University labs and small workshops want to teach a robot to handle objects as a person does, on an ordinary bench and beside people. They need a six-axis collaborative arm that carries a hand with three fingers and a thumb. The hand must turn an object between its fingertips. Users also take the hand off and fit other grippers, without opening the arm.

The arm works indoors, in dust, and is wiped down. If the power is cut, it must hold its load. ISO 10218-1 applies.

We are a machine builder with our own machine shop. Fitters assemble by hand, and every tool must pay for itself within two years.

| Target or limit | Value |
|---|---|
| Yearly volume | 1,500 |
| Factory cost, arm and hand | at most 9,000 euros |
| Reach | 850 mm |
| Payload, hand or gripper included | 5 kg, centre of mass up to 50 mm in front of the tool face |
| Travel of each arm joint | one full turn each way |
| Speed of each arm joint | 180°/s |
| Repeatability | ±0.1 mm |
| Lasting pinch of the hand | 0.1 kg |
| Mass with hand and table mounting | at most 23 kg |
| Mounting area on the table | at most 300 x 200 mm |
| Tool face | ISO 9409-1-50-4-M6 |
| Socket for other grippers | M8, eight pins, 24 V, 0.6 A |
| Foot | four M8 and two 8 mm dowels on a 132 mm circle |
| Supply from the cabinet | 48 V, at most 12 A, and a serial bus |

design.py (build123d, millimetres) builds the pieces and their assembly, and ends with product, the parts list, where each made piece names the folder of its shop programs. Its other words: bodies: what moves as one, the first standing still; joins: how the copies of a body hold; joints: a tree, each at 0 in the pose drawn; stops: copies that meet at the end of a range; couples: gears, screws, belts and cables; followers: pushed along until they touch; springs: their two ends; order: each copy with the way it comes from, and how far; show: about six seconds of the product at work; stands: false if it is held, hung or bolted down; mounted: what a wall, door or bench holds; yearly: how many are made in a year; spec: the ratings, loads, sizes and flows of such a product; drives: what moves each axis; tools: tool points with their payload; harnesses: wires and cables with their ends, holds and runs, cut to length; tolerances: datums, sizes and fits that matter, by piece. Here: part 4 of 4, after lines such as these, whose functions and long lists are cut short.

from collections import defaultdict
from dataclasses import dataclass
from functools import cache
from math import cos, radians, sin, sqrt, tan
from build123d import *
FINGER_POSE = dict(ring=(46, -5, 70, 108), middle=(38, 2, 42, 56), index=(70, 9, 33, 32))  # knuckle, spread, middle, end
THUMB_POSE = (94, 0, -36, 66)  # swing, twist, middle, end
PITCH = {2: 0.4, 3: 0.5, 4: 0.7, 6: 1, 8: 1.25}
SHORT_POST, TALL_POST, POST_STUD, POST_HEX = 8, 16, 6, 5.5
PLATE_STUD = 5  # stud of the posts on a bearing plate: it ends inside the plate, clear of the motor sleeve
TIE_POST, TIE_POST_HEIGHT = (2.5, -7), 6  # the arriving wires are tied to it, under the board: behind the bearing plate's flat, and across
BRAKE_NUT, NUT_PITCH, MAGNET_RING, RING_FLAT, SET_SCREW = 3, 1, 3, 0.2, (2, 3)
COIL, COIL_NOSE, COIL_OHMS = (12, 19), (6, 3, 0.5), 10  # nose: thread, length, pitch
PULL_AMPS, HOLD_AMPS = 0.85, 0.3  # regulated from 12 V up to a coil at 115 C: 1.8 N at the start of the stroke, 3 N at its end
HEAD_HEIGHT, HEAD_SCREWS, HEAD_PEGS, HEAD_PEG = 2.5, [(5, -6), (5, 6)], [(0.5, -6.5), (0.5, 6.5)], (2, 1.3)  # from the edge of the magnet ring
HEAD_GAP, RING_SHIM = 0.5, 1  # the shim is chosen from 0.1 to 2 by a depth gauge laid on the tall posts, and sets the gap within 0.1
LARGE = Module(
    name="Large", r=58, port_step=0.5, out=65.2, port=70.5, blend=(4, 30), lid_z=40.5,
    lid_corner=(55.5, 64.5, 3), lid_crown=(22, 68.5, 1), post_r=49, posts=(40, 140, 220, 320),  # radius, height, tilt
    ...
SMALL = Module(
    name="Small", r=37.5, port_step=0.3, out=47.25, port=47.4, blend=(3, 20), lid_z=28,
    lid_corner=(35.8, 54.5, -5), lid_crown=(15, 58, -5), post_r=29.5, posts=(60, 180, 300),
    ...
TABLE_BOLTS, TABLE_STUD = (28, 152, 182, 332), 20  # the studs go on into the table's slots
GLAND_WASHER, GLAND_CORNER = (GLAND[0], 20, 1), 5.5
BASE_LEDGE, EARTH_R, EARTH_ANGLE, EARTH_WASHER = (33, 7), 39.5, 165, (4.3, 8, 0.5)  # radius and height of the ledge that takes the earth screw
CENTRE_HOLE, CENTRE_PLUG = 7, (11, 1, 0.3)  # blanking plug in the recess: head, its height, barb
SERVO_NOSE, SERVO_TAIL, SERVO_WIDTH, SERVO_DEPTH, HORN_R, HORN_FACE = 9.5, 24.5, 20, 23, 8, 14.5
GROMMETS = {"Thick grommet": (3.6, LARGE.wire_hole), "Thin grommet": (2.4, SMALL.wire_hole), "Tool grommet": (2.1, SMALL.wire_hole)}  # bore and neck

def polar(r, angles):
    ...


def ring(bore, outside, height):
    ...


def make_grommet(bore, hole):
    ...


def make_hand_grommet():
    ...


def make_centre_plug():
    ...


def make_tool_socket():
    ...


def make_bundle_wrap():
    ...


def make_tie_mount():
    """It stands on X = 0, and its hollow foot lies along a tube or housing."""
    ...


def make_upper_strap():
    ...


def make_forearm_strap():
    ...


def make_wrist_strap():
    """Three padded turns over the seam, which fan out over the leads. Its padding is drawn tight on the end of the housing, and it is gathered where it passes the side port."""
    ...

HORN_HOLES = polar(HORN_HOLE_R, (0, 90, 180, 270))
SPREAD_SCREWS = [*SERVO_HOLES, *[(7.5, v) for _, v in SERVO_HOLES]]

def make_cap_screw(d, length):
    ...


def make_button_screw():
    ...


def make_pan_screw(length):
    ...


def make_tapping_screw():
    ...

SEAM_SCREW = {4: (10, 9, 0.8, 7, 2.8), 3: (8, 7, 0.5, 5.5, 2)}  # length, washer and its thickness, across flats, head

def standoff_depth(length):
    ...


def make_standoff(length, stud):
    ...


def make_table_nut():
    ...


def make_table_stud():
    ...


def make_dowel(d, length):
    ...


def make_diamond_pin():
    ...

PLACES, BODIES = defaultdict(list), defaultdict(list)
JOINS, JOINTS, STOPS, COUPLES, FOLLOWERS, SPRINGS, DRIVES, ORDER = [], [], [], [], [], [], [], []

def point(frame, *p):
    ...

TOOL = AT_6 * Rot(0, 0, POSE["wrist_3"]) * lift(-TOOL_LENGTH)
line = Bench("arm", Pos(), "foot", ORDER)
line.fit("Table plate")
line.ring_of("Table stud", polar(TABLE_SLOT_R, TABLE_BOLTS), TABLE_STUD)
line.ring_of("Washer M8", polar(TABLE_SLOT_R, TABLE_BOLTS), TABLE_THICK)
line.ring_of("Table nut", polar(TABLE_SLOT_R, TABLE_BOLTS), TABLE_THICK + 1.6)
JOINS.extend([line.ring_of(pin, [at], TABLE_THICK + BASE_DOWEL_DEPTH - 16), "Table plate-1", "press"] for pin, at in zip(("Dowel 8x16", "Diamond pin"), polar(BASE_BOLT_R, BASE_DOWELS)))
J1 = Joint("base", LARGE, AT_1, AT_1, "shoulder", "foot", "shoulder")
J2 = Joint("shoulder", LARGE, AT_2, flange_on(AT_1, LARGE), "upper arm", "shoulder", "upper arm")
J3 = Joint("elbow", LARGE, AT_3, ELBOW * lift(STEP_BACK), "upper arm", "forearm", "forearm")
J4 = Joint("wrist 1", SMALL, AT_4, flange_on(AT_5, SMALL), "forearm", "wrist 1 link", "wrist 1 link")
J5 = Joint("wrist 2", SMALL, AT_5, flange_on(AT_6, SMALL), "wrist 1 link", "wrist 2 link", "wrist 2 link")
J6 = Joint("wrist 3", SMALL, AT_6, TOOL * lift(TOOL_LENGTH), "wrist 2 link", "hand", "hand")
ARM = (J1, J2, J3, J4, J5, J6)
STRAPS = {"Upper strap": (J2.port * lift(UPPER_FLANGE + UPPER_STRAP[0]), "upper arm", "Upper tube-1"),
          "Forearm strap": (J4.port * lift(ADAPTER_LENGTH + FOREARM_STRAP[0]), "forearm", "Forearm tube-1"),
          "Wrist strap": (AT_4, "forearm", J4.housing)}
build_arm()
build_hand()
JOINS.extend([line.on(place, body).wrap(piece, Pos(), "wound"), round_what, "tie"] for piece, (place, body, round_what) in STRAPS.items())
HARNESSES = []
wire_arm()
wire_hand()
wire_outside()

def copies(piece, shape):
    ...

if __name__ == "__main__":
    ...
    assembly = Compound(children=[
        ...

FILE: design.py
        *copies("Gland washer", ring(*GLAND_WASHER)),  # Gland washer
        *copies("Centre plug", make_centre_plug()),  # Centre plug
        *copies("Earth screw", make_cap_screw(4, 6)),  # Earth screw
        *copies("Earth washer", ring(*EARTH_WASHER)),  # Earth washer
        *copies("Tool socket", make_tool_socket()),  # Tool socket
        *copies("Upper strap", make_upper_strap()),  # Upper strap
        *copies("Forearm strap", make_forearm_strap()),  # Forearm strap
        *copies("Thick grommet", make_grommet(*GROMMETS["Thick grommet"])),  # Thick grommet
        *copies("Thin grommet", make_grommet(*GROMMETS["Thin grommet"])),  # Thin grommet
        *copies("Tool grommet", make_grommet(*GROMMETS["Tool grommet"])),  # Tool grommet
        *copies("Bundle wrap", make_bundle_wrap()),  # Bundle wrap
        *copies("Hand grommet", make_hand_grommet()),  # Hand grommet
        *copies("Tie mount", make_tie_mount()),  # Tie mount
        *copies("Wrist strap", make_wrist_strap()),  # Wrist strap
        *copies("Tapping screw", make_tapping_screw()),  # Tapping screw
        *copies("Cap screw M3x5", make_cap_screw(3, 5)),  # Cap screw M3x5
        *copies("Cap screw M3x8", make_cap_screw(3, 8)),  # Cap screw M3x8
        *copies("Cap screw M3x10", make_cap_screw(3, 10)),  # Cap screw M3x10
        *copies("Cap screw M3x18", make_cap_screw(3, 18)),  # Cap screw M3x18
        *copies("Cap screw M3x20", make_cap_screw(3, 20)),  # Cap screw M3x20
        *copies("Cap screw M4x12", make_cap_screw(4, 12)),  # Cap screw M4x12
        *copies("Cap screw M4x30", make_cap_screw(4, 30)),  # Cap screw M4x30
        *copies("Cap screw M6x14", make_cap_screw(6, 14)),  # Cap screw M6x14
        *copies("Cap screw M8x20", make_cap_screw(8, 20)),  # Cap screw M8x20
        *copies("Pan screw M2x4", make_pan_screw(4)),  # Pan screw M2x4
        *copies("Pan screw M2x5", make_pan_screw(5)),  # Pan screw M2x5
        *copies("Pan screw M2x8", make_pan_screw(8)),  # Pan screw M2x8
        *copies("Dowel 3x6", make_dowel(3, 6)),  # Dowel 3x6
        *copies("Dowel 3x8", make_dowel(3, 8)),  # Dowel 3x8
        *copies("Dowel 6x14", make_dowel(6, 14)),  # Dowel 6x14
        *copies("Dowel 8x16", make_dowel(8, 16)),  # Dowel 8x16
        *copies("Diamond pin", make_diamond_pin()),  # Diamond pin
        *copies("Button screw M3x6", make_button_screw()),  # Button screw M3x6
        *copies("Table stud", make_table_stud()),  # Table stud
        *copies("Table nut", make_table_nut()),  # Table nut
        *copies("Washer M8", ring(8.4, 16, 1.6)),  # Washer M8
        *copies("Board standoff", make_standoff(SHORT_POST, PLATE_STUD)),  # Board standoff
        *copies("Short standoff", make_standoff(SHORT_POST, POST_STUD)),  # Short standoff
        *copies("Tall standoff", make_standoff(TALL_POST, POST_STUD)),  # Tall standoff
        *copies("Nylon standoff", make_standoff(TIE_POST_HEIGHT, PLATE_STUD)),  # Nylon standoff
    ])


def made(name, material, finish, **more):
    return {name: {"folder": name.lower().replace(" ", "_"), "material": material, "finish": finish, **more}}


def bought(name, what, material, finish, grams, **more):
    return {name: {"bought": what, "material": material, "finish": finish, "grams": grams, **more}}


def thread(male, d, at, z0, z1, pitch=None):
    return {"male": male, "d": d, "pitch": pitch or PITCH[d], "from": [*at, z0], "to": [*at, z1]}


def standoff(name, length, stud, *material):
    return bought(name, f"hexagon standoff M3x{length}, male-female, male thread {stud} long", *material,
                  threads=[thread(True, 3, (0, 0), 0, -stud), thread(False, 3, (0, 0), length, length - standoff_depth(length))])


ALUMINIUM, BRIGHT, GREY, BLUE, BLACK = "aluminium 6061-T6", "aluminium", "#5f605f paint", "#8fb4d2 plastic", "black plastic"


def module_pieces(s):
    n, k = s.name + " ", s is SMALL
    gear = f"strain wave reducer size {s.gear_size}, 100:1, hollow hat type with crossed roller bearing (rings of SHF-{s.gear_size}-100-2SH, wave generator bored {s.cam_seat} H6 with two flats to order)"
    motor = f"frameless servo motor {2 * s.stator_r:g} x {s.stack[1] - s.stack[0]}, three phases, 48 V, " + ("1.6 N m, 3100 rpm", "0.33 N m, 3100 rpm")[k]
    ball = ("BEARING 6805", "BEARING 6803")[k]
    thin = "thin-section ball bearing {}-ZZ, {}x{}x{}".format((6702, 6700)[k], *s.tube_bearing)
    return {
        **made(n + "housing", "aluminium A356", GREY), **made(n + "lid", "PC-ABS", BLUE), **made(n + "lid gasket", "foam", "black rubber"),
        **made(n + "output flange", "aluminium 7075-T6", BRIGHT), **made(n + "cable tube", ALUMINIUM, BRIGHT), **made(n + "motor shaft", "alloy steel 42CrMo4", "steel"),
        **made(n + "bearing plate", ALUMINIUM, BRIGHT), **made(n + "brake star", "stainless spring steel 301", "steel"), **made(n + "encoder hub", ALUMINIUM, BRIGHT),
        **made(n + "friction washer", "phosphor bronze", "bronze"), **made(n + "cable liner", "PTFE", "white plastic", set=True), **made(n + "centring bush", "acetal (POM)", BLACK),
        **bought(n + "cam retaining ring", f"retaining ring (circlip) DIN 471 {s.cam_seat}x{s.clip[0]}", "spring steel", "blackened steel", (1.5, 0.6)[k], flexible=True),
        **bought(n + "encoder shim", f"shim ring DIN 988 {s.ring_bore}x{s.ring_bore + 6}x{RING_SHIM}, thickness chosen at assembly", "steel", "steel", (1.3, 0.9)[k]),
        **made(n + "cover plate", "aluminium 5052-H32", BRIGHT), **made(n + "drive board", "FR4", "green"),
        **made(n + "sliding ring", "PTFE", "white plastic", flexible=True), **made(n + "seal ring", "rubber NBR", "black rubber"),
        **bought(n + "flexspline", gear, "steel", "steel", (110, 40)[k]), **bought(n + "circular spline", gear, "steel", "blackened steel", (220, 55)[k]),
        **bought(n + "wave generator", gear, "steel", "steel", (170, 45)[k]), **bought(n + "crossed roller bearing outer", gear, "steel", "steel", (500, 185)[k]),
        **bought(n + "crossed roller bearing inner", gear, "steel", "steel", (310, 85)[k],
                 threads=[thread(False, s.screw, at, s.spline + s.spline_width, s.brim - 3) for at in polar(s.spline_bolt_r, s.spline_bolts)]),
        **bought(n + "motor stator", motor, "steel", "copper", (640, 135)[k]), **bought(n + "motor rotor", motor, "steel", "blackened steel", (190, 32)[k]),
        n + "motor bearing outer": {"bought": ball}, n + "motor bearing inner": {"bought": ball},
        **bought(n + "tube bearing outer", thin, "steel", "steel", (2.3, 1.4)[k]), **bought(n + "tube bearing inner", thin, "steel", "steel", (1.1, 0.5)[k]),
        **bought(n + "bearing wave spring", f"wave spring washer for a {s.bearing[1]} bore, {(250, 80)[k]} N", "spring steel", "steel", 0.6),
        **bought(n + "brake wave spring", f"nested wave spring for a {s.nut[0]} shaft, three turns, rated {(800, 200)[k]} N", "spring steel", "steel", (4, 1.2)[k]),
        **bought(n + "shaft seal", "radial shaft seal {}x{}x{} NBR".format(*s.seal), "rubber NBR", "black rubber", (3, 1.5)[k]),
        **bought(n + "nose seal", "radial shaft seal {}x{}x{} NBR".format(*s.nose_seal), "rubber NBR", "black rubber", (2.5, 1)[k]),
        **bought(n + "brake nut", f"thin hexagon nut M{s.nut[0]}x{NUT_PITCH} with thread lock", "steel", "zinc steel", (6.5, 3)[k], threads=[thread(False, s.nut[0], (0, 0), BRAKE_NUT, 0, NUT_PITCH)]),
        **bought(n + "encoder disc", f"optical encoder code wheel {2 * s.disc_r:g}, with index", "glass", "black plastic", (2.3, 0.8)[k]),
        **bought(n + "output encoder ring", f"absolute encoder magnet ring {s.ring_bore}x{2 * s.ring_r}x{MAGNET_RING}", "steel", "blackened steel", (9, 4)[k],
                 threads=[{"male": False, "d": 2, "pitch": PITCH[2], "from": [-s.ring_r, 0, MAGNET_RING / 2], "to": [-s.ring_bore / 2, 0, MAGNET_RING / 2]}]),
        **bought(n + "seam screw", f"hexagon screw with captive washer M{s.screw}x{SEAM_SCREW[s.screw][0]}, 10.9, with thread lock", "steel", "zinc steel", (2.2, 1)[k],
                 threads=[thread(True, s.screw, (0, 0), 0, -SEAM_SCREW[s.screw][0])])}


SERVO = "bus servo XC330, 5 V, 288:1, 0.9 N m, with magnetic encoder"
SOLENOID = f"tubular push solenoid {COIL[0]}x{COIL[1]} with M6x0.5 nose, 12 V, {COIL_OHMS} ohm, class F, conical plunger: 1.8 N at 2.5 mm on {PULL_AMPS} A for 0.2 s, holds 3 N on {HOLD_AMPS} A (0.9 W)"
STANDARD = {"Cap screw": "ISO4762 {} with thread lock", "Set screw": "ISO4026 {} with thread lock", "Pan screw": "ISO7045 {}", "Button screw": "ISO7380 {}", "Dowel": "ISO2338 {}"}


def grasp(share):
    return {**{f"{name} finger {axis}": (share - 1) * angle for name, angles in FINGER_POSE.items() for axis, angle in zip(("knuckle", "spread", "middle", "end"), angles)},
            **{f"thumb {axis}": (share - 1) * angle for axis, angle in zip(("swing", "twist", "middle", "end"), THUMB_POSE)}}


def reach(*angles):
    return dict(zip((j.name for j in ARM), angles))


product = {
    "name": "Six-axis collaborative robot arm with a four-digit hand",
    "yearly": 1500,
    "pieces": {
        **module_pieces(LARGE), **module_pieces(SMALL),
        **{k: v for name in ("Table plate", "Base", "Upper tube", "Tube flange", "Forearm tube", "Tool ring", "Tool flange") for k, v in made(name, ALUMINIUM, BRIGHT).items()},
        **made("Forearm adapter", "aluminium 7075-T6", BRIGHT), **made("Elbow", "aluminium A356", GREY), **made("Reader bracket", "aluminium 5052-H32", BRIGHT),
        **made("Brake block", "aluminium 7075-T6", BRIGHT), **made("Brake pin", "alloy steel 42CrMo4", "steel"), **made("Brake spring", "spring steel", "steel"),
        **made("Forearm seal ring", "rubber NBR", "black rubber"), **made("Tool board", "FR4", "green"), **made("Hand board", "FR4", "green"),
        **made("Hand plate", ALUMINIUM, "black paint"), **made("Hand spigot", ALUMINIUM, BRIGHT), **made("Palm", "ABS", "#2f8f52 plastic"),
        **{k: v for name in ("Servo shoe", "Knuckle link", "Servo cradle", "Middle link", "Thumb fork", "Thumb link") for k, v in made(name, "PA6-GF30", BLACK).items()},
        **made("Fingertip", "ABS", "#dcd8c8 plastic"), **made("Thumb tip", "ABS", "#dcd8c8 plastic"),
        **bought("Servo case", SERVO, "PA6-GF30", BLACK, 20, threads=[thread(False, 2, at, -SERVO_DEPTH / 2, SERVO_DEPTH / 2) for at in SPREAD_SCREWS]),
        **bought("Servo horn", SERVO, "PA6-GF30", "dark grey plastic", 3, threads=[thread(False, 2, at, up * HORN_FACE, up * SERVO_DEPTH / 2) for at in HORN_HOLES for up in (1, -1)]),
        **bought("Brake solenoid", SOLENOID, "steel", "zinc steel", 11, threads=[thread(True, COIL_NOSE[0], (0, 0), 0, -COIL_NOSE[1], COIL_NOSE[2])]),
        **bought("Solenoid plunger", SOLENOID, "steel", "steel", 2.3),
        **bought("Encoder reader", "optical encoder reader, channels A, B and index, 3.3 V, with lead", "PBT-GF30", "#5a4438 plastic", 4),
        **bought("Output encoder head", "absolute magnetic encoder read head, 3.3 V, with lead", "PBT-GF30", BLACK, 2, threads=[thread(False, 2, at, HEAD_HEIGHT, 0) for at in HEAD_SCREWS]),
        **bought("Tool socket", "M8 panel connector, 8 pins, with leads", "brass", "nickel", 6, threads=[thread(True, 8, (0, 0), 0, -9, 0.5)]),
        **{k: v for name in STRAPS for k, v in bought(name, "hook-and-loop strap", "fabric", "black fabric", 12).items()},
        **bought("Diamond pin", "diamond locating pin 8x16, hardened", "steel", "steel", 5),
        **bought("Bundle wrap", "hook-and-loop cable wrap", "fabric", "black fabric", 0.2),
        **{k: v for name, (bore, _) in GROMMETS.items() for k, v in bought(name, f"split strain relief grommet for {bore:g} mm", "rubber NBR", "black rubber", 0.3).items()},
        **bought("Tie mount", "self-adhesive cable tie mount for round faces, 10x19", "PA6", BLACK, 0.4),
        **bought("Hand grommet", "split strain relief grommet with a sleeve, for 3 mm", "silicone", "#d9d8cf rubber", 2),
        **standoff("Short standoff", SHORT_POST, POST_STUD, "brass", "nickel", 1.7), **standoff("Tall standoff", TALL_POST, POST_STUD, "brass", "nickel", 3.2),
        **standoff("Board standoff", SHORT_POST, PLATE_STUD, "brass", "nickel", 1.7), **standoff("Nylon standoff", TIE_POST_HEIGHT, PLATE_STUD, "PA6", "white plastic", 0.2),
        **{name: {"bought": STANDARD[kind].format(size)} | ({"finish": "blackened steel"} if kind == "Pan screw" else {}) for name in PLACES for kind, _, size in [name.rpartition(" ")] if kind in STANDARD},
        "Tapping screw": {"bought": "TAPPING 2.9x9.5"}, "Table stud": {"bought": "ROD M8x20"}, "Table nut": {"bought": "ISO4032 M8"}, "Washer M8": {"bought": "ISO7089 M8"},
        "Cable gland": {"bought": "GLAND M16"}, "Insert M3": {"bought": "INSERT M3x6"}, "Earth screw": {"bought": "ISO4762 M4x6"},
        **bought("Gland washer", "flat sealing washer for an M16 gland, 16x20x1", "HDPE", "white plastic", 0.1),
        **bought("Centre plug", f"push-in blanking plug for a {CENTRE_HOLE} hole", "LDPE", "white plastic", 0.1),
        **bought("Earth washer", "serrated lock washer DIN 6798 A4.3", "spring steel", "zinc steel", 0.1)},
    "bodies": BODIES, "joins": JOINS, "joints": JOINTS, "stops": STOPS, "couples": COUPLES, "followers": FOLLOWERS, "springs": SPRINGS, "drives": DRIVES,
    "tools": [{"on": "Tool flange-1", "at": point(TOOL, 0, 0, 0), "payload_kg": 5}],
    # 48 V, 200 W typical and limited to 12 A, comes from the cabinet through the base cable and passes from board to board with the RS-485 pair; the cable's earth and screen end on the base.
    # Each drive board feeds its motor (J3) and its brake solenoid (J8), makes 12 V and 3.3 V, and reads the motor encoder (J6) and output encoder (J7).
    # It reads the solenoid's current at a shunt and chops the 12 V to hold it, so that the force doesn't fall as the coil warms.
    # Where the wire steps down, a fuse on the small drive board guards it: 5 A for the AWG22 of a wrist link, 1 A for the tool link, its plugs and the tool board.
    # The output encoder tells which turn the motor is in; the motor encoder's index then gives the exact home and the phase.
    # The tool board makes 24 V, 0.6 A for the M8 socket. The stop button on the pendant slows the arm and cuts the 48 V and the hand's 24 V; the brake pins then spring in.
    # Mains, fuses and stop relays are in the cabinet and the hand's supply box, which are left out.
    # 24 V for the hand, 2.1 A with every servo at its limit, comes from the table and runs along the straps with an RS-485 pair.
    # On the hand board each digit's chain of four servos has a 5 V converter of its own, which limits the current in its leads.
    # The board reads its own temperature, and eases the grip if all sixteen servos stay at their limit until it reaches 75 C.
    "harnesses": HARNESSES,
    # the wave generator's seat is drawn in the middle of its p5 band
    "tolerances": {s.name + " motor shaft": {"general": "ISO 2768-mK", "features": [{"at": [0, s.cam_seat / 2, s.cam_top - 3], "size": "js5", "ra": 0.8}]} for s in (LARGE, SMALL)},
    "order": ORDER,
    "show": [{"move": {**reach(10, 31, 35, -53, -6, 15), **grasp(0)}, "seconds": 1.6}, {"move": grasp(1), "seconds": 0.8},
             {"move": reach(45, 10, 22, -20, 40, 60), "seconds": 1.2}, {"move": reach(90, 28, 32, -47, -6, 95), "seconds": 1.5},
             {"move": grasp(0), "seconds": 0.7}, {"move": {**reach(0, 0, 0, 0, 0, 0), **grasp(1)}, "seconds": 1.7}],
    "stands": False,
    "mounted": ["Table plate-1", *[f"Table stud-{k + 1}" for k in range(len(TABLE_BOLTS))]],
    "spec": {"grams": 20150, "volts": 48, "watts": 200, "mates": [["Tool flange-1", "PCD 50"], ["Base-1", "PCD 132"]]},
}
